**Hand-over after the visit: mobile robot for magazine transport**

The customer runs rows of small test and assembly stations. Operators carry parts between them in magazines all day. He wants a driverless base with a six-axis arm that fetches, carries and sets down these magazines. We expect 150 robots a year.

**Magazines** (size fixed, two supplied with each robot)
- 240 wide, 77 deep, 200 mm high, with 3 mm walls and an open back.
- The front wall has a handle slot 115 x 28, centred 140 above the floor, and a top notch 196 wide and 12 deep.
- A full one weighs 3 kg. Its contents stay in the lowest 100 mm.
- Four ride on board and are taken in any order. Operators also load by hand, so they stand no higher than 700 mm.

**Arm**
- 5 kg at the tool face, gripper included; 800 mm reach from the shoulder.
- Tool face to ISO 9409-1-50-4-M6.
- If power fails, the arm must hold its load.
- The base parks only to about 10 mm, and the stations have no guides.

**Base**
- Body at most 900 x 620 mm, turning on the spot within a 950 mm circle; at most 170 kg in all.
- 1.2 m/s on level industrial floor with 5 mm joints.
- People share the aisles: detection all round, to PL d. After a stop, one person must be able to push it away.

**Power**
- 48 V system, two hours between charges.
- The existing docks have two flat contacts, 58 and 87 mm above the floor, giving 54.75 V and 20 A.
- One technician must get the battery out without lifting the robot.

**Surroundings:** indoors and dry; IP20 is enough.

**Cost:** build cost below EUR 30,000 at this volume. He will not pay for tooling.

The designer's answer:

## What the brief loads

I budget 1.5 kg for gripper and camera. With a full magazine that makes 4.5 kg of the 5 kg allowed. The machine should weigh 138 kg; in case it comes out heavier, I size the drive for 151 kg.

The worst working case is full stretch with the tool level. With estimated link masses, the moment at the shoulder's level axis is (10.5 x 0.20 + 3.5 x 0.66 + 3.2 x 0.83 + 5 x 0.97) x 9.81 = 117 N m.

## Turning in 950 mm and keeping grip

| Choice | Taken | Alternative, and why it loses |
|---|---|---|
| Drive axis | middle of the base, four castors | 100 mm from the tail: the nose corners swing at √(700² + 280²) = 754 mm, a 1,500 mm circle |
| Wheel mounting | sprung rockers | rigid: castors on a 5 mm joint lift the drive wheels |
| Arm joints | two module sizes | one large size: three wrist joints, each about 3.4 kg heavier, add about 80 N m at the shoulder, which passes its 140 N m rating |
| Large covers | vacuum formed | injection moulded: seven tools at an assumed EUR 100,000 over 750 robots add EUR 930 each |

The outline is an 840 mm circle, trimmed to 560 wide and flat at the tail.

Each 160 mm wheel sits on a rocker that pivots 145 mm ahead of it and 50 mm above the floor. The spring is 33 mm shorter than free, at 4.4 N/mm. With the lever of 255/145 it gives 255 N at the wheel, and the drive's own weight brings that to about 310 N. Going forwards, pull presses the wheel down by 50/145 of itself; braking takes the same away. At 1.5 m/s² each wheel needs 151 x 1.5 x 0.08 / 2 = 9 N m, and braking needs a friction of 113 / (310 - 39) = 0.42. With four full magazines, about 162 kg in all, these become 10 N m and 0.45. The wheel can rise 6.6 mm and drop 10 mm.

## Seeing people under the cabinet

Two 275-degree scanners stand at opposite corners and look through a 65 mm gap between base and cabinet. Four posts carry the cabinet across it. From 1.4 m/s the robot stops in 1.4² / (2 x 1.5) = 0.65 m. A 1.0 m field leaves 0.25 s for reaction.

## Six joints from two modules

Each module has a cast T-shaped housing, a frameless motor, a 100 to 1 strain wave reducer, a crossed roller bearing, two encoders and a drive board. A centre tube takes the wires through, so none hang outside the joints.

| Axis | Needed | Rated / peak |
|---|---|---|
| Wheel | 9 to 10 N m | 19 / 30 |
| J1 | acceleration only | 140 / 204 |
| J2 | 117 N m | 140 / 204 |
| J3 | about 49 N m | 140 / 204 |
| J4 | about 12 N m with a full magazine, 14 at the full 5 kg | 14 / 36 |
| J5, J6 | under 10 N m | 14 / 36 |
| Gripper | 30 N weight | 80 N |

At 80 % efficiency J2's motor gives 117 / (100 x 0.8) = 1.5 of its 2.4 N m. The upper arm tube, 82 x 4, sees about 12 MPa at its bored ends under the 204 N m peak, before the local rise at the dowel hole. Its bonded lap of 28 mm sees about 0.8 MPa in torsion, and 1.7 MPa if it takes the same moment in bending.

A friction brake on each rotor would need a stronger magnet. Here a small pin drops between the four spokes of a star when power fails. The star slips between bronze washers at 0.2 x 370 N x 2 x 15.3 mm = 2.3 N m, or about 230 N m at the joint, so a fast stop does not break the pin. The price is that a joint at rest can sag by up to 0.9 degrees before a spoke meets the pin.

## Lifting one magazine out of a full row

The slots are 98 mm apart, which leaves 21 mm between magazines. A gripper that clasps the outside has no room there. Mine reaches in from the open back: a fixed plate lies in the top notch, and a jaw reaches through the handle slot and rises 17 mm. Vees in both catch the wall 3 mm to either side and centre it. A self-locking lead screw holds the grip without power.

The gripper then stands inside the magazine behind. That one's front wall passes through a 20 mm gap in the gripper, which leaves room to back out of the handle. The wrist would hit a second wall further back. So on a full deck all front walls face the middle, and each magazine is taken from its nearer side. The camera over the plate corrects the parking error.

## Materials and processes at 150 a year

| Pieces | Material | Process and what it asks |
|---|---|---|
| Chassis | S235, mostly 5 mm | laser, bend, weld; rocker pivots bored in line afterwards |
| Cabinet frame | S235 tube 30 x 2, plates 4 and 6 | saw, laser, weld |
| Covers | ABS, 3 mm | vacuum form; open shapes, trimmed and drilled afterwards |
| Deck, tray | 6061-T6, 10 and 8 mm | rout |
| Rockers, gripper | 6061-T6 | mill |
| Housings, elbow | A356 | sand cast, mill; cores need open ends |
| Output flanges, hubs | 7075-T6 | turn, mill |
| Rotor shafts, centre tubes | C45 | turn, grind |
| Brake stars | C45 | laser, harden, grind |
| Joint caps, screw collars | ABS | injection mould; 450 to 600 a year carry small tools |
| Link tubes | 6061-T6 | drawn tube, bored ends |
| Magazines | 5052-H32, 3 mm | laser, bend |
| Charging bars | copper, nickel plated | saw |
| Guard behind the bars | acetal, 2 mm | rout |

Bought: reducers, motors, bearings, encoders, wheel drives, castors, battery, scanners, controllers and camera.

## Power, leads and getting the battery out

The 48 V, 25 Ah battery rides on a drawer behind the nose, with the charging bars in front. Two steel ducts keep the harness off it. To service it, switch off, take off the nose and its light's lead, pull one keyed plug, undo two screws and slide the drawer to its stops at 170 mm. With the two stop screws removed it comes right out, and the pack is then unscrewed from below.

In the arm, 48 V, CAN and the camera's Ethernet pair run from board to board. A key switch frees the wheel brakes for pushing.

## Order of assembly

1. Weld the chassis and bore the pivots. Fit castors, rockers, springs and wheels.
2. Fit controllers, scanners, top plate, drawer and covers.
3. Fit out the cabinet on the bench, bolt it down through its open top, and add deck and tray.
4. Build the joints aside. Couple them from the foot outwards, drawing the wires through.
5. Connect the boards, close the caps, and fit gripper and camera.

## Check against the brief

| Target | Verdict |
|---|---|
| Body 900 x 620 | met: 805 over the stop buttons, by 567 over the screw heads |
| 950 mm circle | met for the body: 840 |
| 170 kg | met on estimates when empty: up to 151 kg; not yet sure with four full magazines, at 162 without the rocker locks; to be weighed with them, and the chassis lightened if it passes 170 |
| Magazines at 700 mm or lower | met: they stand at 610 |
| 1.2 m/s | met: 1.4 |
| 5 mm joints | travel met; grip on a wheel dropped 5 mm (240 N) to be tested. Fully loaded, braking then needs a friction of 122 / (240 - 42) = 0.62, which polyurethane may not give, so gentler ramps with longer fields must be worked out |
| 5 kg | met statically at J2, 117 of 140 N m; not shown at J4, which is then at its full rating of 14 N m on estimated masses. The working cycle is to be tested, and J4 needs a larger reducer if its average passes 14 |
| 800 mm reach | met: 408 + 376 + 102.5 = 886.5 |
| Tool face | met: the pin hole is reamed to the standard's 6 H7, as one of 5.98 for a pressed dowel would not take the pins of other tools; the dowel is pressed into the gripper's adapter |
| Four magazines, any order | met by the gripper if they stand as described: backing out takes 7 of the 14 mm left in its gap. The tray must still be marked or keyed for that, and the arm's paths from both sides worked out |
| Contents 100 mm high | met: 114 free under the gripper's motor |
| 10 mm parking error | to be tested |
| Arm holds without power | met at rest, J2 with 230 N m against 117, after up to 15 mm of sag at full reach from one joint, or 27 from J2, J3 and J4 together |
| PL d, all round | to be validated; missed for a person lying down: the scanners look out above 200 mm, over the 200 mm test cylinder that ISO 3691-4 lays on the floor, so gap and scanners must come lower |
| Pushing by hand | brakes release; effort to be tested |
| 48 V, docks | met in voltage, current and height; whether the docks' contacts enter the nose's 8 mm slots is to be tested |
| Two hours | to be tested; 1,200 Wh x 0.85 at an assumed 390 W gives 2.6 h |
| Battery service | met, with the whole drawer taken out |
| IP20 | to be tested on the cabinet, whose vents are 5 mm holes; missed by the base, which is open round its wheels, by 27 mm where a 12.5 mm ball must not enter. Each unit in it is therefore bought IP20 by its own case, and a guard covers the charging bars' bare terminals and the four live screw heads beside them, which a finger could reach; its notches for the leads are 6 mm wide, where the test finger is 12 |
| EUR 30,000 | not costed, and the price must also carry moulds and patterns; formed covers, sand castings and two shared joint modules serve it |

Weak spots:
- The wheel suspension has no lock. I estimate that two castors lift at an arm moment of (138 x 9.81 - 2 x 310) x 0.205 = 150 N m, and earlier if the robot comes out light. That is above the static 117 but below J2's peak, so the arm's ramps must be limited and a tilt test comes first. Ramps don't help when power fails and J2's star brakes the arm with up to 230 N m. Standing firm is then missed, so before release each rocker needs a lock that opens only for travel; the castors then lift at 138 x 9.81 x 0.205 = 277 N m. An upright arm can still lift them briefly, because it also pushes sideways at the shoulder, 0.72 m up: with the masses above (11.9 kg m and 8.9 kg m² about J2) that makes 230 x (1 + 0.72 x 11.9 / 8.9) = 450 N m at the floor. The tilt test must therefore include a power cut at full arm speed with the arm upright, and the arm's speed must be capped at what it shows to be safe. The locks' room, weight and price are still to be worked out, and the model doesn't have them.
- The arm can overhang the body. A folded travel pose must be taught and checked against the aisle.
- The joints have no hard stops; the controller limits their travel. A dead arm can be forced past it by hand, which twists the wires, so stops beyond the 175 degrees either way must be designed before release.

design.py (build123d, millimetres) builds the pieces and their assembly, and ends with product, the parts list, where each made piece names the folder of its shop programs. Its other words: bodies: what moves as one, the first standing still; joins: how the copies of a body hold; joints: a tree, each at 0 in the pose drawn; stops: copies that meet at the end of a range; couples: gears, screws, belts and cables; rolls: how it runs on the floor; springs: their two ends; cables: drawn only; order: each copy with the way it comes from, and how far; show: about six seconds of the product at work; along: threaded on before the wire is fixed; yearly: how many are made in a year; spec: the ratings, loads, sizes and flows of such a product; drives: what moves each axis; tools: tool points with their payload. Part 1 of 5:

FILE: design.py
"""Mobile manipulator: differential-drive base, controller cabinet, magazine deck, six-axis arm, camera and gripper."""

import functools
import math
from types import SimpleNamespace as Sizes

from build123d import *


# ---------------------------------------------------------------- outline of base and cabinet
NOSE_R, TAIL_X, HALF_WIDTH = 420, -380, 280  # turning circle 840, length 800, width 560
SIDE_R, CORNER_R, TAIL_R = 2150, 50, 150
SEAM_X, SEAM = 300, 0.6  # where the side covers meet nose and tail, and the gap of each seam
WALL, WASHER_GAP, GASKET_T = 3, 0.75, 1  # formed covers, and what lies on them under screws and switches
PLATE_INSET = WALL + 0.5
CLEARANCE, BASE_TOP, HOOD_BEVEL = 25, 200, 12
HOOD_Z = BASE_TOP - HOOD_BEVEL
CABINET_Z, DECK_Z, DECK_T, DECK_BEVEL = 265, 602, 10, 1
CABINET_TOP = DECK_Z - DECK_T - 0.5
SCOOP_Y, SCOOP_X, SCOOP_DEPTH = 270, 410, 10  # the flats that are scooped from sides and nose
BASE_SCOOP, NOSE_SCOOP, CABINET_SCOOP = (130, 160), (108, 132), (388, 372)  # heights at which a flat ends and its slope runs out
VENT_D, VENT_PITCH, VENT_COLUMNS, VENT_ROWS, VENT_Z = 5, 10, 41, 7, 334
LIGHT_LENGTH, LIGHT_HEIGHT, LIGHT_DEPTH, BASE_LIGHT_Z, CABINET_LIGHT_Z = 356, 8, 7, 178, 540
CHARGE_SLOT, CHARGE_ZS, SLOT_CORNER = (126, 8), (58, 87), 3.2
LOW_SCREW_Z, HIGH_SCREW_Z, TOP_SCREW_Z = 42, 132, 171
POST_X, LUG_X, LUG_Y = 277, 143, 74
NICHE_X, NICHE_Y, NICHE_Z, NICHE_DRAFT, NICHE_R, NICHE_RIM = -308, 100, 470, 8, 10, 6  # sloping control panel in the tail
NICHE_SLOPE = math.degrees(math.atan2(NICHE_X - TAIL_X, CABINET_TOP - NICHE_Z))
BUTTON_UP, BUTTON_Y, SERVICE_UP, SERVICE_Y, BUTTON_HOLE, BUTTON_TRAVEL = 58, 58, 106, 44, 22.3, 5
HOOD_WINDOW, HOOD_WINDOW_R, HOOD_SCREWS = (380, 300), 20, (200, 344)
TONGUE_W, TONGUE_T, TONGUE_DOWN, TONGUE_UP, TONGUE_ANGLE, TONGUE_Y = 20, 1.5, 27, 5, 31, 100
SCANNER_X, SCANNER_Y, SCANNER_Z, SCANNER_HOLE, SCANNER_SCREWS = 290, 186, 140, 92, 48
SCANNER_PLUG, SCANNER_LEAD_ZS = (-10, 28, -53, -40, 10, 32), (16, 26)  # its plug lets the leads out along the wall

# ---------------------------------------------------------------- chassis
CHASSIS_T, TOP_PLATE = 5, (470, 400, 8)
FLOOR_Z = CLEARANCE + CHASSIS_T
TOP_PLATE_Z = BASE_TOP - WALL - TOP_PLATE[2]
WALL_X, WALL_Y, WALL_FLANGE_Y = 245, 143, 190
WALL_OUT = WALL_Y + CHASSIS_T
TOP_SCREW_XS, TOP_SCREW_Y = (-175, -55, 55, 175), 172
BULKHEAD_X, BULKHEAD_TOP, BULKHEAD_NOTCH = 48, 175, 26
DUCT_T, DUCT_W, DUCT_Z, DUCT_TOP = 2, 13, 130, 186  # a trough on each wall leads the cables past the battery
DUCT_Y = WALL_Y - (DUCT_W - DUCT_T) / 2
LOAD_POINTS = (420, 344)  # four M8 that carry the cabinet
WHEEL_D, WHEEL_W, WHEEL_Y, WHEEL_WEB, WHEEL_PCD = 160, 40, 220, 10, 40
AXLE_Z = WHEEL_D / 2
WHEEL_WELL, GEARBOX_WELL = 150, (56, 139)
# Each rocker trails from a low pivot, so that pull presses its wheel down, and braking eases it before the rear castors can lift.
PIVOT_X, PIVOT_Z, PIVOT_D, PIVOT_L, PIVOT_THREAD, BUSH_D, BUSH_L = 145, 50, 16, 70, 18, 18, 12
ROCKER_T, ROCKER_R, ROCKER_EYE_R, ROCKER_TAIL, ROCKER_HEEL, ROCKER_TOP = 22.8, 44, 17.5, (-95, -125), -31.5, 24
BUSH_FLANGE, PIVOT_SHIM, PIVOT_PLAY = 1, (22, 1), 0.2  # the shims are picked in steps of 0.1 to leave this end play
ROCKER_TILT, ROCKER_LIFT = 7.7, 14  # on its way in, the rocker is tilted over its boss, which lifts the wheel drive
ROCKER_Y, ROCKER_EYE = WALL_OUT + PIVOT_SHIM[1] + BUSH_FLANGE + ROCKER_T / 2, (PIVOT_X, PIVOT_Z - AXLE_Z)
SLEEVE_D, SLEEVE_SEAT, SLEEVE_FIT, SLEEVE_L = 28, 24, 0.05, 51.8
PIVOT_BOSS, PIVOT_BOSS_Y = (30, 30, 35), WALL_OUT + SLEEVE_L + 2 * (PIVOT_SHIM[1] + BUSH_FLANGE) + PIVOT_PLAY
PIVOT_SEAT_Y = WALL_Y - 0.5 + PIVOT_L  # where the screw's shoulder bottoms in the boss
GEARBOX_D, GEARBOX_SEAT, GEARBOX_PCD = 64, 64.05, 76
SPRING_X, SPRING_D, SPRING_WIRE, SPRING_COILS, SPRING_L, SPRING_FREE, SPRING_SEAT, SPRING_POCKET = -110, 19, 2.5, 20, 80, 113, 20, 4  # 310 N on each wheel, and 14 N a mm
GUIDE_D, GUIDE_COLLAR, GUIDE_L, GUIDE_TAP = 12, (22, 4), 72, 15
CASTOR_X, CASTOR_Y, CASTOR_H, CASTOR_D, CASTOR_W, CASTOR_TRAIL, CASTOR_HOLES, CASTOR_ROOM = 230, 205, 95, 75, 25, 16, 48, 114
BRIDGE_L, BRIDGE_OUT, BRIDGE_T = 130, 32, 6
BAR = (20, 8)  # flat bar of the cover posts and lugs
STAY_W, STAY_T = 24, 5
SHELF_X, SHELF_Y, SHELF_LOW, SHELF_T, SHELF_SCREW_XS, SHELF_SCREW_Z = (195, 330), 228, 104, 4, (207, 232), 115
BATTERY, BATTERY_X, BATTERY_SCREWS, BATTERY_TAP = (220, 250, 145), 178, (190, 220), 10
DRAWER_T, DRAWER_BACK, DRAWER_TONGUE, DRAWER_PLAY, DRAWER_WINDOW, DRAWER_SCREW = 5, 59, 100, 0.6, (140, 180), (350, 115)
DRAWER_W, DRAWER_NOSE_W, DRAWER_SHOULDER, DRAWER_STOP = 280, 256, 198, (372, 134.5)  # the shoulders meet the stop screws after 170
HOLD_DOWN = (80, 12, 8)
DRAWER_Z = FLOOR_Z + DRAWER_T
BLOCK, CONTACT, BLOCK_SCREWS, CONTACT_SCREWS = (20, 170, 65), (6, 124, 12), 80, 90
LUG_WINDOW, LUG_SCREW_Y, TERMINAL, TERMINAL_TUBE = (44, 11), 14, (20, 8.5, 1.7), (4.8, 7)
BAR_GUARD, GUARD_NOTCH, BAR_SCREW_SINK = (2, 110, 52), (14.75, 6), 6  # covers the bars' terminals and the sunk heads of their screws, which are live
BLOCK_X = SCOOP_X - WALL - BLOCK[0] / 2
EAR_T, EAR = 2, 14  # mounting ears of the cased units
# Cased units: length, width, height, screw holes across, and places (x, y, turn)
NAVIGATOR = Sizes(size=(170, 120, 45), across=90, at=[(-295, 0, 90)])
WHEEL_SERVO = Sizes(size=(130, 80, 36), across=56, at=[(-142, -62, 0), (-142, 62, 0)])
CONTACTOR = Sizes(size=(50, 42, 60), across=0, at=[(340, 62, 90)])
FUSE_BOX = Sizes(size=(50, 48, 40), across=0, at=[(340, -62, 90)])
CHARGING_RELAY = Sizes(size=(50, 20, 40), across=0, at=[(300, -62, 90)])
DRAWER_PLUG = Sizes(size=(50, 34, 55), across=0, at=[(340, 0, 0)])
SPEAKER = Sizes(size=(50, 50, 28), across=0, at=[(-290, 0, 90)])
ARM_CONTROLLER = Sizes(size=(270, 200, 130), across=160, at=[(0, 90, 0)])
VISION_PC = Sizes(size=(150, 120, 60), across=90, at=[(290, 0, 90)])

# ---------------------------------------------------------------- cabinet frame
RISER, RISER_R, RISER_T, RISER_POST_D = (460, 390), 15, 1.5, 25
CABINET_FLOOR_T, TOP_FRAME_T, TUBE, TUBE_WALL, TUBE_R = 4, 6, 30, 2, 3
SHELF_Z = CABINET_Z + CABINET_FLOOR_T
FLOOR_WINDOWS, FOOT_PAD = [((0, 90), (230, 160)), ((45, -70), (190, 80))], (25, 25, 12)
TOP_FRAME_Z = DECK_Z - DECK_T - TOP_FRAME_T
HOOP_X, HOOP_Y = 175, 183
UPRIGHT_L, CROSS_L, RAIL_L = TOP_FRAME_Z - SHELF_Z - 2 * TUBE, 2 * HOOP_Y + TUBE, 2 * HOOP_X - TUBE
CLEAT_W, CLEAT_T, CLEAT_UP, CLEAT_IN, CLEAT_HOLE = 20, 4, 35, 26, 17
TOP_CLEAT_T, TOP_CLEAT_IN, TOP_CLEAT_HOLES = 3, 60, {"nose": 22, "tail": 33, "side": 50}
CLEAT_X, CLEAT_NOSE_ANGLE, CLEAT_TAIL_Y = 252, 18, 126
HARNESS_HOLE, HARNESS_AT, GROMMET_BORE, GROMMET_LIP = 50, (-90, -55), 40, (56, 3)
FAN, FAN_SCREWS, FAN_Y, FAN_BRACKET_T, FILTER_T = (60, 25), 50, 266, 2, 4
DIN_L, DIN_AT, DIN_SCREWS = 300, (0, -150), (-74, 126)
SAFETY_CONTROLLER, CONVERTER, SAFETY_RELAY, PRECHARGE_RELAY, NETWORK_SWITCH = (67.5, 100, 112), (55, 110, 110), (45, 100, 112), (18, 100, 90), (40, 100, 90)
DIN_XS = (-116, -38, 17, 54, 88)  # along the rail, from its middle

# ---------------------------------------------------------------- deck
ARM_X, DECK_SCREW_Y = -188, 213
RING_AT, RING_D, RING_T, RING_HOLE, RING_OFFSET, RING_PCD = (-192, -150), 92, 4, 38, (-14, 15), 76
TRAY_X, TRAY, TRAY_SCREWS = 222, (272, 404, 8), (256, 98)
SLOT_PITCH, LOCATOR_H, LOCATOR_T, LOCATOR_L, LOCATOR_STEM, CORNER_L, LEAD_IN = 98, 20, 13, 80, (38, 19), 38, 2
MAGAZINE, MAGAZINE_T, MAGAZINE_LIP, MAGAZINE_NOTCH = (240, 77, 200), 3, 18, (196, 12)
HANDLE_SLOT, HANDLE_Z, WINDOW, WINDOW_Z, WINDOW_PITCH = (115, 28), 140, (100, 27), 67, 51
LOCATOR_X = MAGAZINE[0] / 2 + 1 + LOCATOR_T  # backs of the two rows, from the tray's middle
LOCATOR_Y = 2 * SLOT_PITCH - LOCATOR_STEM[1] / 2 + LOCATOR_T
LOCATOR_SCREWS = [(LOCATOR_T / 2, -28), (LOCATOR_T / 2, 28)]
CORNER_SCREWS = [(LOCATOR_T / 2, 29), (29, LOCATOR_T / 2)]

# ---------------------------------------------------------------- arm
SHOULDER_H, UPPER_ARM, FOREARM, FOREARM_BACK, FLANGE_OUT = 122, 408, 376, 121.5, 94
J1, J2, J3, J5 = 41.6, 27.6, 87.9, -41.6
J4 = 180 - J2 - J3
TRAVEL, RATIO = 175, 100

# A joint module's z is its axis, with the output towards -z; its port looks along x, and the two axes meet at the origin.
LARGE = Sizes(
    name="Large", d=116, port_d=115, port=68, out=72.5, front=-65, rim=54, slant=8, blend=7, relief=(-96, 50),
    cap_d=120, cap_top=77, cap_top_d=116, cap_edge=4, cap_wall=2.5, ribs=19, plain_ribs=5, rib_pitch=5.4,
    # coupling
    m=4, screws=12, pcd=100, screw_l=12, tap=12, keyhole=9, twist=10, pilot=88, spigot=7, spigot_wall=3.5, locating_l=16,
    flange_d=112, flange_t=4, band_d=117, eye=30, rib=3, pocket=16, pocket_r=3.2, channel=(46, 11, 44), way=(49.2, 8, 24, 28),
    # output
    bearing=(60, 90, 13), seal=(70, 78, 5), retainer=(110, 6), retainer_m=4, retainer_n=8, retainer_l=12,
    hub_d=67, hub_t=3, boss_d=24, hub_m=5, hub_n=8, hub_pcd=46, hub_l=20,
    tube=(16, 12), tube_ball=(15, 21, 4), tube_ball_size="6702",
    # reducer, size 25
    spline=(85, 10), spline_pcd=75, spline_n=12, spline_l=20, cup=(63.5, 22), cup_boss=(40, 20, 3), cup_pcd=30, cup_m=6, cup_l=12,
    # rotor and motor
    bulkhead=12, rotor_seal=(25, 32, 4), ball=(25, 37, 7), race=28.8, web=30, shaft_end=22, shaft_bore=17, shoulder=28.5,
    stator=(85, 63, 23), winding=5.5, winding_rim=2.2, rotor_bore=51,
    # carrier plate, brake, encoders, board
    plate=(108, 6), plate_boss=44, posts=4, post_r=48, post_l=16, post_stud=14, upper_post_l=8, upper_stud=8, cap_screw_l=10,
    star=(57, 44, 1.6), spoke=8, shim_d=35, spring_t=0.6, spring_free=1.65, spring_h=0.9, spring_force=370,  # the star slips at 2.2 N m, 220 at the joint
    pin=(31.5, 4, 10), coil_d=25, pull=8, solenoid_screw=(34, 16), solenoid_l=12, foot=(30, 42, 24), unit_m=3, unit_screw=(37, 8.5), reader_l=16, ring=(36, 2.5),
    board_d=106, wire=2.8, terminal=(20, 29), terminal_pitch=5, socket=(-2, 16), pair_socket=(-24, -27), brake_socket=(0, 27), encoder_socket=(0, -25),
    amps=18, rated=140, peak=204, speed=150)
SMALL = Sizes(
    name="Small", d=74, port_d=73, port=46, out=56.5, front=-50, rim=32, slant=11, blend=5, relief=(-66, 33),
    cap_d=77, cap_top=59, cap_top_d=73, cap_edge=3, cap_wall=2, ribs=0, plain_ribs=0, rib_pitch=0,
    # coupling
    m=3, screws=10, pcd=62, screw_l=10, tap=9.5, keyhole=7, twist=12, pilot=54, spigot=5, spigot_wall=2.5, locating_l=12,
    flange_d=71, flange_t=3, band_d=76, eye=19, rib=2, pocket=11, pocket_r=2.2, channel=(28.5, 8, 27), way=(30.5, 6, 16, 15),
    # output
    bearing=(30, 55, 10), seal=(40, 47, 4), retainer=(70, 4.5), retainer_m=2.5, retainer_n=6, retainer_l=8,
    hub_d=38, hub_t=2, boss_d=14, hub_m=3, hub_n=6, hub_pcd=23, hub_l=16,
    tube=(9, 6.5), tube_ball=(8, 12, 3.5), tube_ball_size="MR128",
    # reducer, size 14
    spline=(50, 6), spline_pcd=44, spline_n=6, spline_l=12, cup=(35.6, 18.5), cup_boss=(23, 11, 2.4), cup_pcd=17, cup_m=4, cup_l=8,
    # rotor and motor
    bulkhead=9, rotor_seal=(15, 21, 3), ball=(15, 24, 5), race=17.9, web=19, shaft_end=14, shaft_bore=10, shoulder=17.5,
    stator=(50, 35, 14), winding=4, winding_rim=1.6, rotor_bore=26,
    # carrier plate, brake, encoders, board
    plate=(68, 4.5), plate_boss=30, posts=3, post_r=28.5, post_l=15, post_stud=10, upper_post_l=8, upper_stud=6, cap_screw_l=8,
    star=(39, 30, 1.6), spoke=6, shim_d=21, spring_t=0.35, spring_free=0.95, spring_h=0.5, spring_force=80,  # the star slips at 0.3 N m, 30 at the joint
    pin=(22, 3, 8), coil_d=18, pull=4, solenoid_screw=(24.5, 12), solenoid_l=10, foot=(21, 31, 18), unit_m=2, unit_screw=(25, 6.5), reader_l=16, ring=(24, 2.5),
    board_d=66, wire=2, terminal=(6, 18), terminal_pitch=3.5, socket=(-6, 13), pair_socket=(-17.5, -16.5), brake_socket=(-24, 13), encoder_socket=(-1, -27),
    amps=4, rated=14, peak=36, speed=180)
SOCKET_PITCH, PAIR_SOCKET_PITCH, SPIGOT_PLAY, LOCATING_SEAT = 1.25, 7.2, 0.1, 0.3
BOARD_T, SLIDE_T, WAVE_T, AIR_GAP, BAND_STRETCH, SEAT_FIT, SLIDE_FIT, GLUE_FIT = 1.6, 1, 0.7, 0.6, 0.01, 0.01, 0.02, 0.03
BUS_WIRE, DATA_WIRE, BRAKE_LEAD, ENCODER_LEAD, LEAD_NOTCH, BUS_NOTCH, WIRE_LOOP = 1.1, 2.2, 1.6, 2, 3.5, 4.5, 9.5
MOTOR_PLUG, PHASE_PITCH, PHASE_HOLE, PHASE_LEAD = (8, 24, 13), 7.62, 2.2, 2.5  # under the large board
WRIST_SOCKET_X, WRIST_POLES, WRIST_LEAD, WRIST_LEAD_X = 20.8, (-3, -1, 3), 1.1, 28.3  # the wrist's motors plug into a flat socket on top of the board
BEARING_PROUD = 0.2  # of its seat, so that the retainer clamps the roller bearing
BEAD_H, BEAD_FLARE, BEAD_SHIFT, BEAD_UNDER = 1.5, 6, -0.4, 0.6  # the housing flares to a bead under its cap
LIP_PROUD, LIP_H, LIP_DRAFT = 1, 3, 14  # the lip round a cap's rim
CAP_GAP, CAP_GASKET_T, CAP_GASKET_W = 1, 1.5, 3
SHAFT_FLAT, SHAFT_EDGE, SHAFT_BEVEL, SPACER_H, FRICTION_T, SHIM_T, TUBE_SEAL_W, TUBE_SEAL_GAP = 0.7, 1.7, 0.9, 2.5, 1, 0.5, 3, 0.3
# A brake pin is the solenoid's plunger, with a stem that is guided in the carrier plate. Drawn in, it clears the star by PIN_GAP; its spring drops it between two spokes in under 3 ms.
# The board draws it in with 30 W for a tenth of a second, while the motor eases the star off it, and then holds it with 1 W.
SPOKES, PIN_GAP, PIN_STROKE, PIN_DIP, PIN_SPRING, POLE_T, BRAKE_WATTS = 4, 0.5, 2, 1.5, 1.5, 2.2, 30
RING_HUB, RING_GAP, RING_SCREW_L, RING_SCREW_ANGLE, PEG = 3.5, 0.5, 4, 155, 2
CIRCLIP = {14: (1, 13.4, 2.1, 3.5), 15: (1, 14.3, 2.2, 3.6), 22: (1.2, 21, 2.8, 4.2), 25: (1.2, 23.9, 3, 4.4)}  # DIN 471: thickness, groove, width, lugs
for j in (LARGE, SMALL):  # the stack, from the output to the cap
    j.bearing_z = j.front + j.retainer[1]
    j.recess_z = j.bearing_z + BEARING_PROUD
    j.hub_z = j.bearing_z + j.bearing[2]
    j.cup_z = j.hub_z + j.hub_t
    j.hub_end = j.cup_z + j.cup_boss[2] - 0.4
    j.spline_z = j.cup_z + j.cup[1]
    j.front_clip_z = j.spline_z - 0.1 - CIRCLIP[j.shaft_end][0]
    j.shaft_z = j.front_clip_z - SHAFT_EDGE
    j.wall_z = j.spline_z + j.spline[1]
    j.motor_z = j.wall_z + j.bulkhead
    j.stack_z = j.motor_z + 1 + j.winding
    j.plate_z = j.stack_z + j.stator[2] + j.winding + 1
    j.plate_top = j.plate_z + j.plate[1]
    j.rear_z = j.plate_top - 1.1 - WAVE_T - j.ball[2]
    j.spacer_z = j.rear_z + j.ball[2]
    j.star_z = j.spacer_z + SPACER_H + FRICTION_T
    j.spring_z = j.star_z + j.star[2] + FRICTION_T
    j.shim_z = j.spring_z + j.spring_h
    j.ring_z = j.shim_z + SHIM_T
    j.clip_z = j.ring_z + j.ring[1]
    j.shaft_top = j.clip_z + CIRCLIP[j.ball[0]][0] + SHAFT_EDGE
    j.tube_seal_z = j.shaft_top - j.tube_ball[2] - TUBE_SEAL_GAP - TUBE_SEAL_W
    j.pin_lift = j.star_z + j.star[2] + PIN_GAP - j.plate_top
    j.coil_top = j.post_l - 0.7
    j.board_z = j.plate_top + j.post_l
    j.post_top = j.board_z + BOARD_T + j.upper_post_l
    j.cap_seat = j.cap_top - j.m + 0.3
    j.tube_l = j.board_z + BOARD_T + j.out
    j.lead_r = j.foot[1] - 2
    j.post_angle = 180 / j.posts
    j.brake_angle = 360 / j.posts
    j.gap = j.out + j.front
    j.winding_room = j.stator[0] - j.winding_rim

FOOT_D, FOOT_T, FOOT_PCD, FOOT_BORE, FOOT_SINK, FOOT_SOCKET_Z, FOOT_SOCKET_SPOT = 172, 22, 145, 80, 9, -16, 22.5
FOOT_H = SHOULDER_H - LARGE.out
ARM_TUBE, ARM_END_D, ARM_END_T, ARM_END_BORE, LAP = (82, 4), 110, 7, 66, 28
TUBE_STOCK, LINK_DOWEL_AT, LINK_DOWEL_SINK = 0.6, 13, 0.2  # what is bored from a link tube's ends, and the dowel that clocks each plug
ARM_TUBE_L = UPPER_ARM - 2 * (LARGE.port + ARM_END_T)
COLLAR_L, COLLAR_SKIRT, COLLAR_TIP_D, COLLAR_BULGE, COLLAR_SCREW = 27, 9, 88, 40, (46.5, 18)
COLLAR_WALL, COLLAR_SPLIT, COLLAR_SEAT, COLLAR_RIB = 2.2, 0.1, 2.6, (3.8, 20)
ELBOW_FACE = FOREARM_BACK - LARGE.out
ELBOW_PORT, ELBOW_BALL, ELBOW_TAPER, ELBOW_KNEE_R, ELBOW_BLEND = 66, 39, 21, 30, 6
ELBOW_WALL, ELBOW_MOUTH, ELBOW_PASSAGE, ELBOW_RING = 5.5, 78, 44, 16
FOREARM_TUBE, FOREARM_NECK, FOREARM_BORE, FOREARM_GROOVE, FOREARM_LEDGE, FOREARM_COLLAR, FOREARM_BAND = (SMALL.d, 3), 51, 44, 6.3, 7.5, 10, (74.6, 70)
FOREARM_TUBE_L = FOREARM - ELBOW_PORT - SMALL.port - 2 * FOREARM_COLLAR
TOOL_FLANGE_L = FLANGE_OUT - SMALL.out
TOOL_FACE_D, TOOL_PCD, TOOL_PILOT = 63, 50, 31.5  # ISO 9409-1-50-4-M6
TOOL_SEAM_Z, TOOL_SEAM_W, TOOL_SEAM_D = -10, 0.6, SMALL.d - 0.8
TOOL_BOARD_D, TOOL_BOARD_PCD, TOOL_BOARD_HOLE, TOOL_BOARD_Z, TOOL_LEAD_X, TOOL_SOCKET_Z, SOCKET_SPOT = 52, 44, 2.7, -20, -12, -11, 12
TOOL_TERMINAL_X, TOOL_CAN_X, TERMINAL_MOUTH_Z = 12, -3.5, 3.5  # the bus ends on the tool board in a screw terminal that faces the axis, and a keyed socket
DOWEL, DOWEL_HOLES = (6, 12), (5.98, 6.05)  # pressed in one piece, sliding in the other
TOOL_PLUG_X, TOOL_PLUG_L = 57, 20

# ---------------------------------------------------------------- gripper and camera: x across, y out of the tool face, z up
ADAPTER_T, BODY_SCREW = 14, (19, -4)
BODY_W, BODY_T, BODY_TOP, BODY_LOW = 60, 11, 14, -20
BODY_FACE = ADAPTER_T + BODY_T
# The slotted wall of the magazine in the next slot rises through a passage between the body and the jaw's frame, with room to back out of the handle.
# The wrist lies over the slot after that, so on a full deck the magazines stand with their slotted walls towards the tray's middle.
PASSAGE_W, PASSAGE_UP = 20, 4
FRAME_T, FRAME_XS, FRAME_LOW, FRAME_TOE, FRAME_SEAT, FRAME_SCREW_X = 12, (-48, 38), -48, 10, 1.5, 31.5
FRAME_Y = BODY_FACE + PASSAGE_W
FRAME_FACE, FRAME_TOP = FRAME_Y + FRAME_T, BODY_TOP + FRAME_SEAT
GRIP_PLATE_T, GRIP_PLATE_END, GRIP_PLATE_SCREW, GRIP_SCREW_SINK = 11, 133, (22, 20), 5
GRIP_PLATE = [(30, ADAPTER_T), (30, 36), (50, 46), (50, 112), (75, 118), (75, GRIP_PLATE_END)]
GRIP_SLOTS, GRIP_HOLES = [(-39, 76, 46), (-24, 76, 46), (0, 59, 26), (24, 76, 46), (39, 76, 46)], [(-28, 111), (0, 111), (28, 111)]
HELD_Y, HELD_Z = 129, -172  # face and floor of the magazine in the gripper
MAGAZINE_EDGE = HELD_Z + MAGAZINE[2] - MAGAZINE_NOTCH[1]
RAIL, RAIL_HOLES, CARRIAGE, CARRIAGE_HOLES, CARRIAGE_Z = (9, 6.5, 60), (-37, -17, 3), (20, 10, 39.9), (15, 16), -7  # miniature 9, long
JAW_STROKE, JAW_T, JAW_PAD, JAW_TOP = 17, 8, 7.4, HELD_Z + HANDLE_Z + HANDLE_SLOT[1] / 2
JAW_Y = FRAME_FACE + CARRIAGE[1]
TOOTH_XS, KEEL_X, CARRIAGE_TAP = (14, 34), 65, 3
VEE_ANGLE, VEE_CATCH, VEE_LAND = 60, 3, 1  # the vees of plate and jaw catch the magazine's wall 3 to either side, and centre it without play
VEE_Y, VEE_MOUTH = HELD_Y - MAGAZINE_T / 2, MAGAZINE_T + 2 * VEE_CATCH
TOOTH_H, VEE_DEPTH = (half / math.tan(math.radians(VEE_ANGLE / 2)) for half in (VEE_CATCH, VEE_MOUTH / 2))
TOOTH_YS = (VEE_Y - VEE_MOUTH / 2 - VEE_LAND, GRIP_PLATE_END)
JAW = [(14, JAW_Y), (14, 96), (42, 116), (42, GRIP_PLATE_END)]
LEAD_SCREW, LEAD_SCREW_D, LEAD_SCREW_L, NUT_D, NUT_SCREWS, STEPPER, STEPPER_PILOT, STEPPER_HOLES = (-32, 76), 5, 35.5, 10, 16, (28, 32), 22, 23  # NEMA 11
MOTOR_Z, MOTOR_SHELF, WING_Z, WING_NECK, WING_END = -23, (32, 6), 5, -17, (-45, 85)  # the motor stands beside the jaw, and lifts it by a wing
CAMERA_POST, CAMERA_POST_YS, CAMERA_POST_HOLES, POST_SCREW_SINK = (30, 10, 35), (36, 82), 18, 7
CAMERA_RAIL, CAMERA_RAIL_T, CAMERA_RAIL_SLOT = (-38, 88), 7, (-17, 28, 12)
CAMERA_W, CAMERA_YS, CAMERA_SCREW_YS, LENS_D, RING_LIGHT = 32, (25, 32, 72, 80), (50, 66), 30, (76, 90, 119)
CAMERA_RAIL_Z = BODY_TOP + GRIP_PLATE_T + CAMERA_POST[2]
CAMERA_Z = CAMERA_RAIL_Z + CAMERA_RAIL_T + CAMERA_W / 2

# ---------------------------------------------------------------- screws
PITCH = {2: 0.4, 2.5: 0.45, 3: 0.5, 4: 0.7, 5: 0.8, 6: 1, 8: 1.25, 12: 1.75, 16: 1.5}
CLEAR = {2: 2.4, 2.5: 2.9, 3: 3.4, 4: 4.5, 5: 5.5, 6: 6.6, 8: 9}
COUNTERBORE = {2.5: 5, 3: 6, 4: 7.5, 5: 9, 6: 11, 8: 15}
CAP_HEAD = {2: 3.8, 2.5: 4.5, 3: 5.5, 4: 7, 5: 8.5, 6: 10, 8: 13}
HEX_HEAD = {3: (5.5, 2), 4: (7, 2.8), 8: (13, 5.3)}
KEY = {1: 0.9, 2: 1.5, 2.5: 2, 3: 2.5, 4: 3, 5: 4, 6: 5, 8: 6}

UP, DOWN = (Align.CENTER, Align.CENTER, Align.MIN), (Align.CENTER, Align.CENTER, Align.MAX)
CUT = Mode.SUBTRACT
SIGNS = (-1, 1)


# ================================================================ features that many pieces share
def frame(origin, z=(0, 0, 1), x=None):
    """A place: its origin, and the ways of its z and x."""
    return Plane(origin, x_dir=x, z_dir=z).location


def polar(r, angle):
    return r * math.cos(math.radians(angle)), r * math.sin(math.radians(angle))


def circle_of(pcd, count, start=0):
    return [polar(pcd / 2, start + 360 * k / count) for k in range(count)]


def corners(length, width, x=0, y=0):
    return [(x + a * length / 2, y + b * width / 2) for a in SIGNS for b in SIGNS]


def moved(place, points):
    """Points of a piece, as seen from what it stands on."""
    return [tuple((place * Pos(*p)).position)[:2] for p in points]


def both_sides(half):
    return half + [(-x, y) for x, y in reversed(half)]


def half_section(outside, inside=None):
    """The sketch of a turned piece, from (diameter, z) along its outside and its bore, both rising."""
    inside = inside or [(0, outside[0][1]), (0, outside[-1][1])]
    with BuildSketch(Plane.XZ) as section:
        Polygon(*[(d / 2, z) for d, z in outside + inside[::-1]], align=None)
    return section.sketch


def bent_section(plane, line, t, r):
    """The section of bent sheet of thickness t along its middle line, with bends of inside radius r."""
    with BuildSketch(plane) as section:
        with BuildLine():
            FilletPolyline(*line, radius=r + t / 2)
        trace(line_width=t)
    return section.sketch


def disc(d, z0, z1, mode=Mode.ADD, at=(0, 0)):
    with Locations((*at, z0)):
        Cylinder(d / 2, z1 - z0, align=UP, mode=mode)


def block(x0, x1, y0, y1, z0, z1, mode=Mode.ADD):
    with Locations(((x0 + x1) / 2, (y0 + y1) / 2, (z0 + z1) / 2)):
        Box(abs(x1 - x0), abs(y1 - y0), abs(z1 - z0), mode=mode)


def holes(face, points, d, depth, counterbore=None, countersunk=False):
    """Holes into a face whose z points out of the metal; counterbore: its diameter and depth; countersunk: the screw's size."""
    with Locations(*[face * Pos(*p) for p in points]):
        Cylinder(d / 2, depth, align=DOWN, mode=CUT)
        if counterbore:
            Cylinder(counterbore[0] / 2, counterbore[1], align=DOWN, mode=CUT)
        if countersunk:
            Cone(d / 2, 1.12 * countersunk, 1.12 * countersunk - d / 2, align=DOWN, mode=CUT)


def top(z):
    return Pos(0, 0, z)


def under(z):
    """A face that looks down; its y runs against the piece's."""
    return frame((0, 0, z), (0, 0, -1), (1, 0, 0))


def flipped(points):
    return [(x, -y) for x, y in points]


def sleeve(d, bore, z0, z1):
    with BuildPart() as part:
        disc(d, z0, z1)
        disc(bore, z0, z1, CUT)
    return part.part


def turned(outside, inside=None):
    with BuildPart() as part:
        revolve(half_section(outside, inside), Axis.Z)
    return part.part


# ================================================================ joint modules
def port_frame(j):
    """The port's face in the housing: z out of it, x towards the locating screw."""
    return frame((j.port, 0, 0), (1, 0, 0), (0, 0, 1))


def rim_plane(j, lift=0):
    return Plane((0, 0, j.rim + lift), x_dir=(0, 1, 0), z_dir=(-math.sin(math.radians(j.slant)), 0, math.cos(math.radians(j.slant))))


def bead_place(j):
    """The middle of the bead on the housing's rim, where the cap's gasket lies."""
    return rim_plane(j).location * Pos(0, -BEAD_SHIFT) * Rot(0, 0, 90)


def coupling_points(j):
    return circle_of(j.pcd, j.screws, 180 / j.screws)


def post_points(j):
    return circle_of(2 * j.post_r, j.posts, j.post_angle)


def retainer_points(j):
    return circle_of(j.pcd, j.retainer_n, 180 / j.retainer_n)


def spline_points(j):
    return circle_of(j.spline_pcd, j.spline_n, 180 / j.spline_n)


def cup_points(j):
    return circle_of(j.cup_pcd, j.hub_n)


def hub_points(j):
    return circle_of(j.hub_pcd, j.hub_n, 180 / j.hub_n)


def unit_points(j):
    return [(j.unit_screw[0], s * j.unit_screw[1]) for s in SIGNS]


def solenoid_points(j):
    return [(j.solenoid_screw[0], s * j.solenoid_screw[1]) for s in SIGNS]


def peg_point(j):
    return polar(j.unit_screw[0], -j.brake_angle)


def pair_socket(j, side):
    """The camera's pair crosses each board between two sockets that stand in line."""
    return j.pair_socket[0] - side * PAIR_SOCKET_PITCH / 2, j.pair_socket[1]


def phase_x(j):
    """Where the motor's leads leave its windings."""
    return (j.stator[0] + j.stator[1]) / 4 + 0.8


def phase_points(j):
    return [(phase_x(j), k * PHASE_PITCH) for k in (-1, 0, 1)]


def locating_frame(j, face):
    return face * frame((j.port_d / 2, 0, -j.m), (1, 0, 0))


def tap_coupling(j, face):
    """The ring of threads round a port, and the radial thread of its locating screw."""
    holes(face, coupling_points(j), j.m, j.tap)
    holes(locating_frame(j, face) * top(1), [(0, 0)], j.m, (j.port_d - j.pilot) / 2 + 2.5)


def cut_keyholes(j):
    """Keyholes for the heads of the coupling screws, and the notch in the spigot for the locating screw."""
    with BuildSketch() as keyholes:
        with PolarLocations(0, j.screws, 180 / j.screws):
            SlotArc(Edge.make_circle(j.pcd / 2, start_angle=0, end_angle=j.twist), CLEAR[j.m])
            with Locations(polar(j.pcd / 2, j.twist)):
                Circle(j.keyhole / 2)
    extrude(keyholes.sketch, amount=j.flange_t, mode=CUT)
    cut_notch(j)


def notch_box(j):
    """From and to along x, half the width, and the floor."""
    return j.pilot / 2 - j.spigot_wall - 1, j.pilot / 2 + 1, j.m / 2 + 0.05, 0.3 - j.m / 2


def cut_notch(j):
    x0, x1, half, floor = notch_box(j)
    block(x0, x1, -half, half, -j.spigot, floor, CUT)


def spigot_outside(j):
    return [(j.pilot - SPIGOT_PLAY - 1, -j.spigot), (j.pilot - SPIGOT_PLAY, -j.spigot + 0.5), (j.pilot - SPIGOT_PLAY, 0)]


def housing_bores(j):
    """Diameter, start and end of each bore, from the output end on. A web keeps the rotor's seal off the ball bearing."""
    web_z, ball_z = j.wall_z + j.rotor_seal[2], j.motor_z - j.ball[2]
    return [(j.retainer[0] + 0.2, j.front, j.recess_z), (j.bearing[1], j.recess_z, j.hub_z), (j.spline[0] + SLIDE_FIT, j.hub_z, j.wall_z),
            (j.rotor_seal[1], j.wall_z, web_z), (j.web, web_z, ball_z), (j.ball[1] + SEAT_FIT, ball_z, j.motor_z),
            (j.winding_room, j.motor_z, j.stack_z), (j.stator[0] + 0.05, j.stack_z, j.plate_z), (j.plate[0], j.plate_z, j.cap_top)]


def creases(part):
    return part.edges().filter_by(lambda edge: edge.geom_type not in (GeomType.LINE, GeomType.CIRCLE) and edge.center().X > 5)


def housing_skin(j, past=0):
    """Barrel and port, blended, with a bead at the rim and a shallow arched relief on either side of the output end; past: how far it runs on beyond its three faces."""
    with BuildPart() as relief:
        with Locations(frame((0, 0, j.relief[0]), (0, 1, 0))):
            Cylinder(j.relief[1], 2 * j.d)
        disc(j.d - 1, 2 * j.front, 0, CUT)
    with BuildPart() as skin:
        with Locations(Rot(0, 0, 180)):
            Cylinder(j.d / 2, 2 * j.d)
        with Locations(frame((0, 0, 0), (1, 0, 0), (0, 0, -1))):
            Cylinder(j.port_d / 2, j.port + past, align=UP)
        fillet(creases(skin), j.blend)
        add(bead_place(j) * turned([(j.d - 4, -BEAD_FLARE), (j.cap_d - BEAD_UNDER, -BEAD_H), (j.cap_d - BEAD_UNDER, past + 1)]))
        split(bisect_by=rim_plane(j, past), keep=Keep.BOTTOM)
        split(bisect_by=Plane.XY.offset(j.front - past), keep=Keep.TOP)
        add(relief.part, mode=CUT)
    return skin.part


def port_pockets(j):
    """The pockets between the port's radial ribs, in the port's frame."""
    with BuildSketch() as pockets:
        Circle(j.pilot / 2 - 0.5)
        Circle(j.eye / 2 + j.rib, mode=CUT)
        with PolarLocations(j.pilot / 4, j.screws, 180 / j.screws):
            Rectangle(j.pilot / 2 + 2, j.rib, mode=CUT)
        fillet(pockets.vertices(), j.pocket_r)
        Circle(j.eye / 2)
    return pockets.sketch


def groove_bore(j):
    return j.pilot - 2 * j.spigot_wall - 4


def cable_channel(j):
    """From the port's middle towards the cap, in the port's frame."""
    with BuildSketch() as channel:
        with Locations(((j.channel[2] - j.channel[1] / 2 - 1) / 2, 0)):
            SlotOverall(j.channel[2] + j.channel[1] / 2 - 1, j.channel[1])
    return channel.sketch


def housing(j):
    face = port_frame(j)
    with BuildPart() as part:
        add(housing_skin(j))
        for d, z0, z1 in housing_bores(j):
            disc(d, z0, z1, CUT)
        for d, z, way in ((j.bearing[1], j.recess_z, 1), (j.spline[0], j.hub_z, 1), (j.rotor_seal[1], j.wall_z, 1), (j.ball[1], j.motor_z, -1), (j.stator[0] + 0.05, j.plate_z, -1)):
            with Locations(frame((0, 0, z), (0, 0, way))):  # lead-ins
                Cone(d / 2 + 0.4, d / 2 - 0.1, 0.5, align=UP, mode=CUT)
        holes(under(j.recess_z), retainer_points(j), j.retainer_m, j.retainer_l + 1.5)
        holes(under(j.wall_z), spline_points(j), j.m, j.bulkhead)
        holes(top(j.plate_z), post_points(j), j.m, j.post_stud - j.plate[1] + 3.5)
        extrude(face * port_pockets(j), amount=-j.pocket, mode=CUT)
        with BuildSketch(Plane(face)):  # groove for the neighbour's spigot
            Circle(j.pilot / 2)
            Circle(groove_bore(j) / 2, mode=CUT)
        extrude(amount=-j.spigot - 0.5, mode=CUT)
        extrude(face * cable_channel(j), amount=j.channel[0] - j.port, mode=CUT)
        with BuildSketch(Plane.XY.offset(j.way[3])):  # cable way, from the channel past the stator to the board
            with Locations((j.way[0], 0)):
                SlotOverall(j.way[2], j.way[1], rotation=90)
        extrude(amount=j.plate_z - j.way[3], mode=CUT)
        tap_coupling(j, face)
        with Locations(locating_frame(j, face) * top(-LOCATING_SEAT)):  # seat of the locating screw's head
            Cylinder(j.m + 0.25, j.blend, align=UP, mode=CUT)
    return part.part


def cap_outside(j, inset=0):
    """The cap before its rim is cut on the slant; with inset, the room in it."""
    low = j.rim - j.cap_d / 2 * math.tan(math.radians(j.slant)) - 2
    with BuildPart() as part:
        with Locations((0, 0, low)):
            Cone(j.cap_d / 2 - inset, j.cap_top_d / 2 - inset, j.cap_top - (inset + (0.5 if j.ribs else 0) if inset else 0) - low, align=UP)
        fillet(part.edges().sort_by(Axis.Z)[-1], j.cap_edge - inset)
    return part.part


def cap_room(j):
    with BuildPart() as room:
        add(cap_outside(j, j.cap_wall))
        with Locations(*[(*p, j.post_top) for p in post_points(j)]):  # bosses that stand on the posts
            Cone(COUNTERBORE[j.m] / 2 + 1, COUNTERBORE[j.m] / 2 + 1.4, j.cap_top - j.post_top, align=UP, mode=CUT)
    return room.part


def cap_face(j):
    """The cap's outside with the lip at its rim, its ribbed face with a plain band across it, and the sinks for its screws."""
    lip = j.cap_d + 2 * LIP_PROUD
    with BuildPart() as part:
        add(cap_outside(j))
        add(bead_place(j) * turned([(lip, 0), (lip - 2 * LIP_H * math.tan(math.radians(LIP_DRAFT)), LIP_H), (j.cap_d - 2 * LIP_H, 2 * LIP_H)]))
        if j.ribs:
            with BuildSketch(Plane.XY.offset(j.cap_top)):
                with GridLocations(j.rib_pitch, 0, j.ribs, 1):
                    Rectangle(j.rib_pitch * 0.4, j.cap_d)
                Rectangle(j.plain_ribs * j.rib_pitch, j.cap_d, mode=CUT)
                Circle(j.cap_top_d / 2 - j.cap_edge - 1.5, mode=Mode.INTERSECT)
                with Locations(*post_points(j)):
                    Circle(COUNTERBORE[j.m] / 2 + 2, mode=CUT)
            extrude(amount=-1, mode=CUT)
        for d, low, high in ((CLEAR[j.m], j.post_top, j.cap_seat), (COUNTERBORE[j.m] + 0.2, j.cap_seat, j.cap_top)):
            with Locations(*[(*p, low) for p in post_points(j)]):
                Cone(d / 2, d / 2 + 0.1, high - low, align=UP, mode=CUT)
    return part.part


def cap(j):
    with BuildPart() as part:
        add(cap_face(j))
        add(cap_room(j), mode=CUT)
        split(bisect_by=rim_plane(j, CAP_GAP), keep=Keep.TOP)
    return part.part


def cap_gasket(j):
    """Closed-cell foam, as it is cut; the cap squeezes it by a third."""
    d = j.cap_d - BEAD_UNDER - 0.4
    return sleeve(d, d - 2 * CAP_GASKET_W, 0, CAP_GASKET_T)


def flange_section(j):
    neck, bore = j.out + j.bearing_z, j.pilot - 2 * j.spigot_wall
    return (spigot_outside(j) + [(j.flange_d, 0), (j.flange_d, j.flange_t), (j.seal[0], j.flange_t), (j.seal[0], neck - 0.5), (j.seal[0] - 1, neck)],
            [(bore, -j.spigot), (bore, 0), (j.boss_d, 0), (j.boss_d, neck - 0.4), (j.boss_d + 0.8, neck)])


def output_flange(j):
    with BuildPart() as part:
        revolve(half_section(*flange_section(j)), Axis.Z)
        cut_keyholes(j)
        holes(under(0), hub_points(j), CLEAR[j.hub_m], j.out + j.bearing_z, (COUNTERBORE[j.hub_m], j.hub_m + 0.3))
    return part.part


def hub_section(j):
    boss, seat, pilot, end = j.boss_d - 0.03, j.bearing[0], j.cup_boss[1] - 0.02, j.hub_end
    return ([(boss - 0.8, -j.out), (boss, -j.out + 0.4), (boss, j.bearing_z + 0.1), (seat - 0.8, j.bearing_z + 0.1), (seat, j.bearing_z + 0.5), (seat, j.hub_z),
             (j.hub_d, j.hub_z), (j.hub_d, j.cup_z), (pilot, j.cup_z), (pilot, end - 0.3), (pilot - 0.6, end)], [(j.tube_ball[0], -j.out), (j.tube_ball[0], end)])


def output_hub(j):
    with BuildPart() as part:
        revolve(half_section(*hub_section(j)), Axis.Z)
        holes(top(j.cup_z), hub_points(j), j.hub_m, j.cup_z - j.bearing_z)
        holes(top(j.cup_z), cup_points(j), j.cup_m, j.cup_l - j.cup_boss[2] + 3)
    return part.part


def retainer_section(j):
    d = j.retainer[0]
    return [(d, j.front), (d, j.bearing_z - 0.4), (d - 0.8, j.bearing_z)], [(j.seal[1] + 0.8, j.front), (j.seal[1], j.front + 0.4), (j.seal[1], j.bearing_z)]


def retainer(j):
    with BuildPart() as part:
        revolve(half_section(*retainer_section(j)), Axis.Z)
        holes(under(j.front), retainer_points(j), CLEAR[j.retainer_m], j.retainer[1], (COUNTERBORE[j.retainer_m], j.retainer_m + 0.1))
    return part.part


def shaft_section(j):
    start, step, end_d, seat, tail, rotor = j.shaft_z, j.wall_z - 0.6, j.shaft_end - 0.03, j.ball[0] + SEAT_FIT, j.ball[0] - 0.03, j.rotor_bore - 0.03
    collar, magnets, past = j.stack_z - 3.5, j.stack_z - 2, j.rear_z - 0.7
    pocket, floor = j.tube_ball[1] - SEAT_FIT, j.tube_seal_z  # takes the seal of the centre tube, and its bearing flush with the end
    return ([(end_d - 0.8, start), (end_d, start + 0.4), (end_d, step), (seat - 0.4, step), (seat, step + 0.5), (seat, j.motor_z), (j.shoulder, j.motor_z), (j.shoulder, collar),
             (j.rotor_bore + 3, collar), (j.rotor_bore + 3, magnets), (rotor, magnets), (rotor, past - 0.5), (rotor - 1, past), (j.shoulder, past), (j.shoulder, j.rear_z),
             (seat, j.rear_z), (seat, j.spacer_z), (tail, j.spacer_z + 0.5), (tail, j.shaft_top - SHAFT_BEVEL), (tail - 2 * SHAFT_BEVEL, j.shaft_top)],
            [(j.shaft_bore, start), (j.shaft_bore, floor), (pocket, floor), (pocket, j.shaft_top - 0.3), (pocket + 0.6, j.shaft_top)])


def shaft_grooves(j):
    """Diameter, start and end of the grooves for the circlips of the wave generator and of the brake's clutch."""
    (front_t, front, *_), (rear_t, rear, *_) = CIRCLIP[j.shaft_end], CIRCLIP[j.ball[0]]
    return [(front, j.front_clip_z, j.front_clip_z + front_t + 0.1), (rear, j.clip_z - 0.1, j.clip_z + rear_t)]


def shaft_flats(j):
    """Diameter, start and end of the shaft under the flats for the wave generator, and for friction washers and encoder ring."""
    return [(j.shaft_end, j.shaft_z, j.wall_z - 0.6), (j.ball[0], j.spacer_z + SPACER_H - 0.5, j.shaft_top)]


def rotor_shaft(j):
    with BuildPart() as part:
        revolve(half_section(*shaft_section(j)), Axis.Z)
        for d, z0, z1 in shaft_grooves(j):
            add(sleeve(j.shoulder, d, z0, z1), mode=CUT)
        for d, z0, z1 in shaft_flats(j):
            block(d / 2 - SHAFT_FLAT, d, -d, d, z0, z1, CUT)
    return part.part


def d_hole(d, play=0, z=0):
    """The hole for a shaft with a flat."""
    with BuildSketch(Plane.XY.offset(z)) as hole:
        Circle((d + play) / 2)
        with Locations((d + play / 2 - SHAFT_FLAT, 0)):
            Rectangle(d, d, mode=CUT)
    return hole.sketch


def plate_section(j):
    d, lip = j.plate[0] - SPIGOT_PLAY, j.rear_z + j.ball[2] + WAVE_T
    return ([(j.plate_boss, j.rear_z), (j.plate_boss, j.plate_z), (d - 0.8, j.plate_z), (d, j.plate_z + 0.4), (d, j.plate_top)],
            [(j.ball[1] + 0.82, j.rear_z), (j.ball[1] + 0.02, j.rear_z + 0.4), (j.ball[1] + 0.02, lip), (j.race + 1.2, lip), (j.race + 1.2, j.plate_top)])


def carrier_plate(j):
    with BuildPart() as part:
        revolve(half_section(*plate_section(j)), Axis.Z)
        holes(top(j.plate_top), post_points(j), CLEAR[j.m], j.plate[1])
        for angle, points in ((j.brake_angle, solenoid_points(j)), (-j.brake_angle, unit_points(j))):  # solenoid and encoder readers
            holes(top(j.plate_top) * Rot(0, 0, angle), points, j.unit_m, j.plate[1])
        holes(top(j.plate_top), [polar(j.pin[0], j.brake_angle)], j.pin[1] + 0.2, j.plate[1])  # guides the stem of the brake pin
        holes(top(j.plate_top), [peg_point(j)], PEG, j.plate[1])  # locates the readers
        with BuildSketch(Plane.XY.offset(j.plate_z)):  # notch for the bus and the motor's leads
            with Locations((j.stator[1] / 2 + 1.5 + j.plate[0] / 4, 0)):
                RectangleRounded(j.plate[0] / 2, j.way[2], 3.5)
        extrude(amount=j.plate[1], mode=CUT)
    return part.part


def brake_star(j, stock=0):
    """Its bore is round: only friction joins it to the rotor. stock: what is ground from each face."""
    with BuildPart() as part:
        with BuildSketch(Plane.XY.offset(-stock)):
            Circle(j.star[1] / 2)
            with PolarLocations(j.star[0] / 4, SPOKES, j.brake_angle + 180 / SPOKES):
                RectangleRounded(j.star[0] / 2, j.spoke, 1)
            Circle(j.ball[0] / 2 + 0.1, mode=CUT)
        extrude(amount=j.star[2] + 2 * stock)
    return part.part


def friction_washer(j):
    """Keyed to the rotor; one lies on each side of the brake star."""
    with BuildPart() as part:
        disc(j.ring[0], 0, FRICTION_T)
        extrude(d_hole(j.ball[0], 0.2), amount=FRICTION_T, mode=CUT)
    return part.part


def slide_ring(j):
    """A split ring over the gap of the coupling screws."""
    with BuildPart() as part:
        with BuildSketch(Plane.XZ):
            with Locations((j.flange_d / 2 + SLIDE_T / 2, j.gap / 2 - 0.1)):
                Rectangle(SLIDE_T, j.gap - 0.4)
        revolve(axis=Axis.Z, revolution_arc=358)
    return part.part


def tube_section(j):
    """Bonded into the hub up to a shoulder; the ground far end runs in a seal and a bearing in the rotor, and carries the output's encoder ring."""
    glued, free, hub, far = j.tube_ball[0] - GLUE_FIT, j.tube_ball[0] - SEAT_FIT, j.out + j.hub_end, j.out + j.tube_seal_z - 1
    return ([(glued - 0.6, 0), (glued, 0.6), (glued, hub), (j.tube[0], hub), (j.tube[0], far), (free, far), (free, j.tube_l - 1), (free - 0.6, j.tube_l)],
            [(j.tube[1], 0), (j.tube[1], j.tube_l)])


def centre_tube(j):
    return turned(*tube_section(j))


def band_bore(seat):
    return round(seat * (1 - BAND_STRETCH), 1)


def band(j):
    """As it is cut, before it is stretched over the slide ring."""
    return sleeve(j.band_d, band_bore(j.flange_d + 2 * SLIDE_T), 0.1, j.gap - 0.3)

def board_outline(j):
    with BuildSketch() as outline:
        Circle(j.board_d / 2)
        Circle(j.tube_ball[0] / 2 + 1, mode=CUT)
        for angle in (j.brake_angle, -j.brake_angle):  # the leads of brake and encoders come up here
            with Locations(polar(j.board_d / 2, angle)):
                SlotCenterToCenter(j.board_d - 2 * j.lead_r, LEAD_NOTCH, rotation=angle, mode=CUT)
        with Locations((j.way[0] - BUS_NOTCH + j.board_d / 4, 0)):  # the wires to the port pass here
            RectangleRounded(j.board_d / 2, j.way[2], 2, mode=CUT)
    return outline.sketch


def drive_board(j):
    with BuildPart() as part:
        extrude(board_outline(j), amount=BOARD_T)
        holes(top(BOARD_T), post_points(j), j.m + 0.2, BOARD_T)
        if j is LARGE:
            holes(top(BOARD_T), phase_points(j), PHASE_HOLE, BOARD_T)
    return part.part


# ---------------------------------------------------------------- what is bought for a joint
def make_circular_spline(j):
    with BuildPart() as part:
        add(sleeve(j.spline[0], j.cup[0] + 0.6, j.spline_z, j.wall_z))
        holes(top(j.wall_z), spline_points(j), j.m + 0.5, j.spline[1])
    return part.part


def make_flexspline(j):
    z, (boss, bore, t) = j.cup_z, j.cup_boss
    with BuildPart() as part:
        revolve(half_section([(boss, z), (boss, z + 1), (j.cup[0], z + 1), (j.cup[0], j.wall_z - 0.5)],
                             [(bore, z), (bore, z + t), (boss, z + t), (boss, z + 1.6), (j.cup[0] - 1.2, z + 1.6), (j.cup[0] - 1.2, j.wall_z - 0.5)]), Axis.Z)
        holes(top(z + t), cup_points(j), CLEAR[j.cup_m], t)
    return part.part


def make_wave_generator(j):
    with BuildPart() as part:
        disc(j.cup[0] - 1.6, j.spline_z - 0.1, j.wall_z - 0.6)
        with Locations((0, 0, j.spline_z)):  # the gap between the races of its flexible bearing
            Torus(j.cup[0] * 0.43, j.cup[0] / 40, mode=CUT)
        extrude(d_hole(j.shaft_end, z=j.spline_z - 1), amount=j.spline[1] + 1, mode=CUT)
    return part.part


def make_roller_bearing_inner_ring(j):
    return sleeve(sum(j.bearing[:2]) / 2 - 0.5, j.bearing[0], 0, j.bearing[2])


def make_roller_bearing_outer_ring(j):
    return sleeve(j.bearing[1], sum(j.bearing[:2]) / 2 + 0.5, 0, j.bearing[2])


def make_ball_bearing_inner_ring(j):
    return sleeve(j.race, j.ball[0], 0, j.ball[2])


def make_ball_bearing_outer_ring(j):
    return sleeve(j.ball[1], j.race + 0.2, 0, j.ball[2])


def make_tube_bearing_inner_ring(j):
    return sleeve(j.shaft_bore - 0.5, j.tube_ball[0], 0, j.tube_ball[2])


def make_tube_bearing_outer_ring(j):
    return sleeve(j.tube_ball[1], j.shaft_bore - 0.3, 0, j.tube_ball[2])


def make_clutch_spacer(j):
    return sleeve(j.shoulder, j.ball[0] + 0.1, 0, SPACER_H)


def make_clutch_spring(j):
    """Fitted on the flat crest of its curve, where 0.2 of wear costs a tenth of its force at most; drawn a little higher than its room under the shim."""
    bore, high = j.ball[0] + 0.4, j.spring_h + 0.2
    return turned([(j.ring[0], 0), (j.ring[0], j.spring_t)], [(bore, high - j.spring_t), (bore, high)])


def make_clutch_shim(j):
    """DIN 988. It is picked from 0.1 to 1 thick to bring the spring to its fitted height, and the slip is then tried with a torque wrench."""
    return sleeve(j.shim_d, j.ball[0] + 0.1, 0, SHIM_T)


def circlip(d):
    """DIN 471, as it sits in its groove, with its gap over the shaft's flat."""
    t, groove, width, lug = CIRCLIP[d]
    with BuildPart() as part:
        with BuildSketch():
            with Locations((-0.2 * width, 0)):
                Circle(groove / 2 + 0.8 * width)
            Rectangle(d, 3 * lug, align=(Align.MIN, Align.CENTER))
            Circle(groove / 2 + lug, mode=Mode.INTERSECT)
            Circle(groove / 2, mode=CUT)
            Rectangle(d, lug, align=(Align.MIN, Align.CENTER), mode=CUT)
            with Locations(*[(math.sqrt((groove + lug) ** 2 / 4 - lug ** 2), s * lug) for s in SIGNS]):
                Circle(lug / 4.4, mode=CUT)
        extrude(amount=t)
    return part.part


def make_generator_circlip(j):
    return circlip(j.shaft_end)


def make_clutch_circlip(j):
    return circlip(j.ball[0])


def make_wave_washer(j):
    return sleeve(j.ball[1] - 0.4, j.race + 2, 0, WAVE_T)


def make_output_seal(j):
    return lip_seal(j.seal[0], j.seal[1], j.seal[2])


def make_rotor_seal(j):
    return lip_seal(*j.rotor_seal)


def make_tube_seal(j):
    return lip_seal(*j.tube_ball[:2], TUBE_SEAL_W)


def make_rotor_encoder_ring(j):
    with BuildPart() as part:
        disc(j.ring[0], 0, j.ring[1])
        extrude(d_hole(j.ball[0]), amount=j.ring[1], mode=CUT)
    return part.part


def ring_screw_face(r):
    return frame((r, 0, RING_GAP + RING_HUB / 2), (1, 0, 0))


def make_output_encoder_ring(j):
    """Its collar stands on the centre tube's bearing at z = 0; the set screw lies in the hub, above the magnetic track."""
    d, hub, collar, low, track = j.ring[0], j.ring[0] - 3, j.shaft_bore - 0.6, RING_GAP - SHAFT_EDGE, RING_GAP + 0.5
    with BuildPart() as part:
        disc(collar, 0, RING_GAP)
        disc(hub, RING_GAP, RING_GAP + RING_HUB)
        add(sleeve(d, j.ball[0] + 2, low, track))
        disc(j.tube_ball[0], 0, RING_GAP + RING_HUB, CUT)
        holes(ring_screw_face(d / 2), [(0, 0)], 2, d / 2)
    return part.part


def lip_seal(bore, d, w):
    return turned([(d, 0), (d, w)], [(bore + 1.6, 0), (bore + 1.6, w - 1.8), (bore, w - 1), (bore, w - 0.6), (bore + 1.2, w)])


def make_stator_stack(j):
    with BuildPart() as part:
        add(sleeve(j.stator[0], j.stator[1], 0, j.stator[2]))
        with PolarLocations(j.stator[1] / 2, 18):
            Box(2.4, 1.2, j.stator[2], align=UP, mode=CUT)  # slot mouths
    return part.part


def make_stator_windings(j):
    with BuildPart() as part:
        for z in (-j.winding, j.stator[2]):
            add(sleeve(j.stator[0] - 2 * j.winding_rim, j.stator[1] + 2.6, z, z + j.winding))
        with Locations((0, 0, -j.winding), (0, 0, j.stator[2] + j.winding)):
            with PolarLocations((j.stator[0] + j.stator[1]) / 4, 18):
                Box(j.stator[0] / 4, 1, 1.4 * j.winding, mode=CUT)  # between the coils
    return part.part


def make_magnet_ring(j):
    d = j.stator[1] - 2 * AIR_GAP
    with BuildPart() as part:
        add(sleeve(d, j.rotor_bore, 0, j.stator[2] + 4))
        with PolarLocations(d / 2, 20):
            Box(3, 0.5, j.stator[2] + 4, align=UP, mode=CUT)  # between the magnets
    return part.part


def screw_seat(j, length):
    """How high over the carrier plate the head of a screw bears."""
    return length - j.plate[1] + 1


def make_brake_solenoid(j):
    """A flat pot magnet over the brake star, on a foot beside it that stops the plunger's drop."""
    (x, stem, plunger), seat, ear = j.pin, screw_seat(j, j.solenoid_l), j.unit_m + 1
    with BuildPart() as part:
        block(j.foot[0], j.solenoid_screw[0] + ear, -j.solenoid_screw[1] - ear, j.solenoid_screw[1] + ear, 0, seat)
        disc(j.coil_d, j.pin_lift + PIN_GAP, j.coil_top, at=(x, 0))
        disc(plunger + 0.1, j.pin_lift - PIN_STROKE, j.coil_top - POLE_T, CUT, (x, 0))
        disc(stem + 0.4, 0, j.pin_lift, CUT, (x, 0))
        holes(top(seat), solenoid_points(j), CLEAR[j.unit_m], seat)
    return part.part


def make_brake_pin(j):
    """Drawn in, as when the joint has power; its spring drops the plunger's end into the way of the spokes."""
    x, stem, plunger = j.pin
    with BuildPart() as part:
        disc(plunger, j.pin_lift, j.coil_top - POLE_T - 0.1, at=(x, 0))
        disc(stem, -PIN_DIP, j.pin_lift, at=(x, 0))
    return part.part


def reader_heights(j):
    """Over the carrier plate: the tops of the rotor's reader and of the output's."""
    return j.clip_z + 0.5 - j.plate_top, j.shaft_top + 2 - j.plate_top
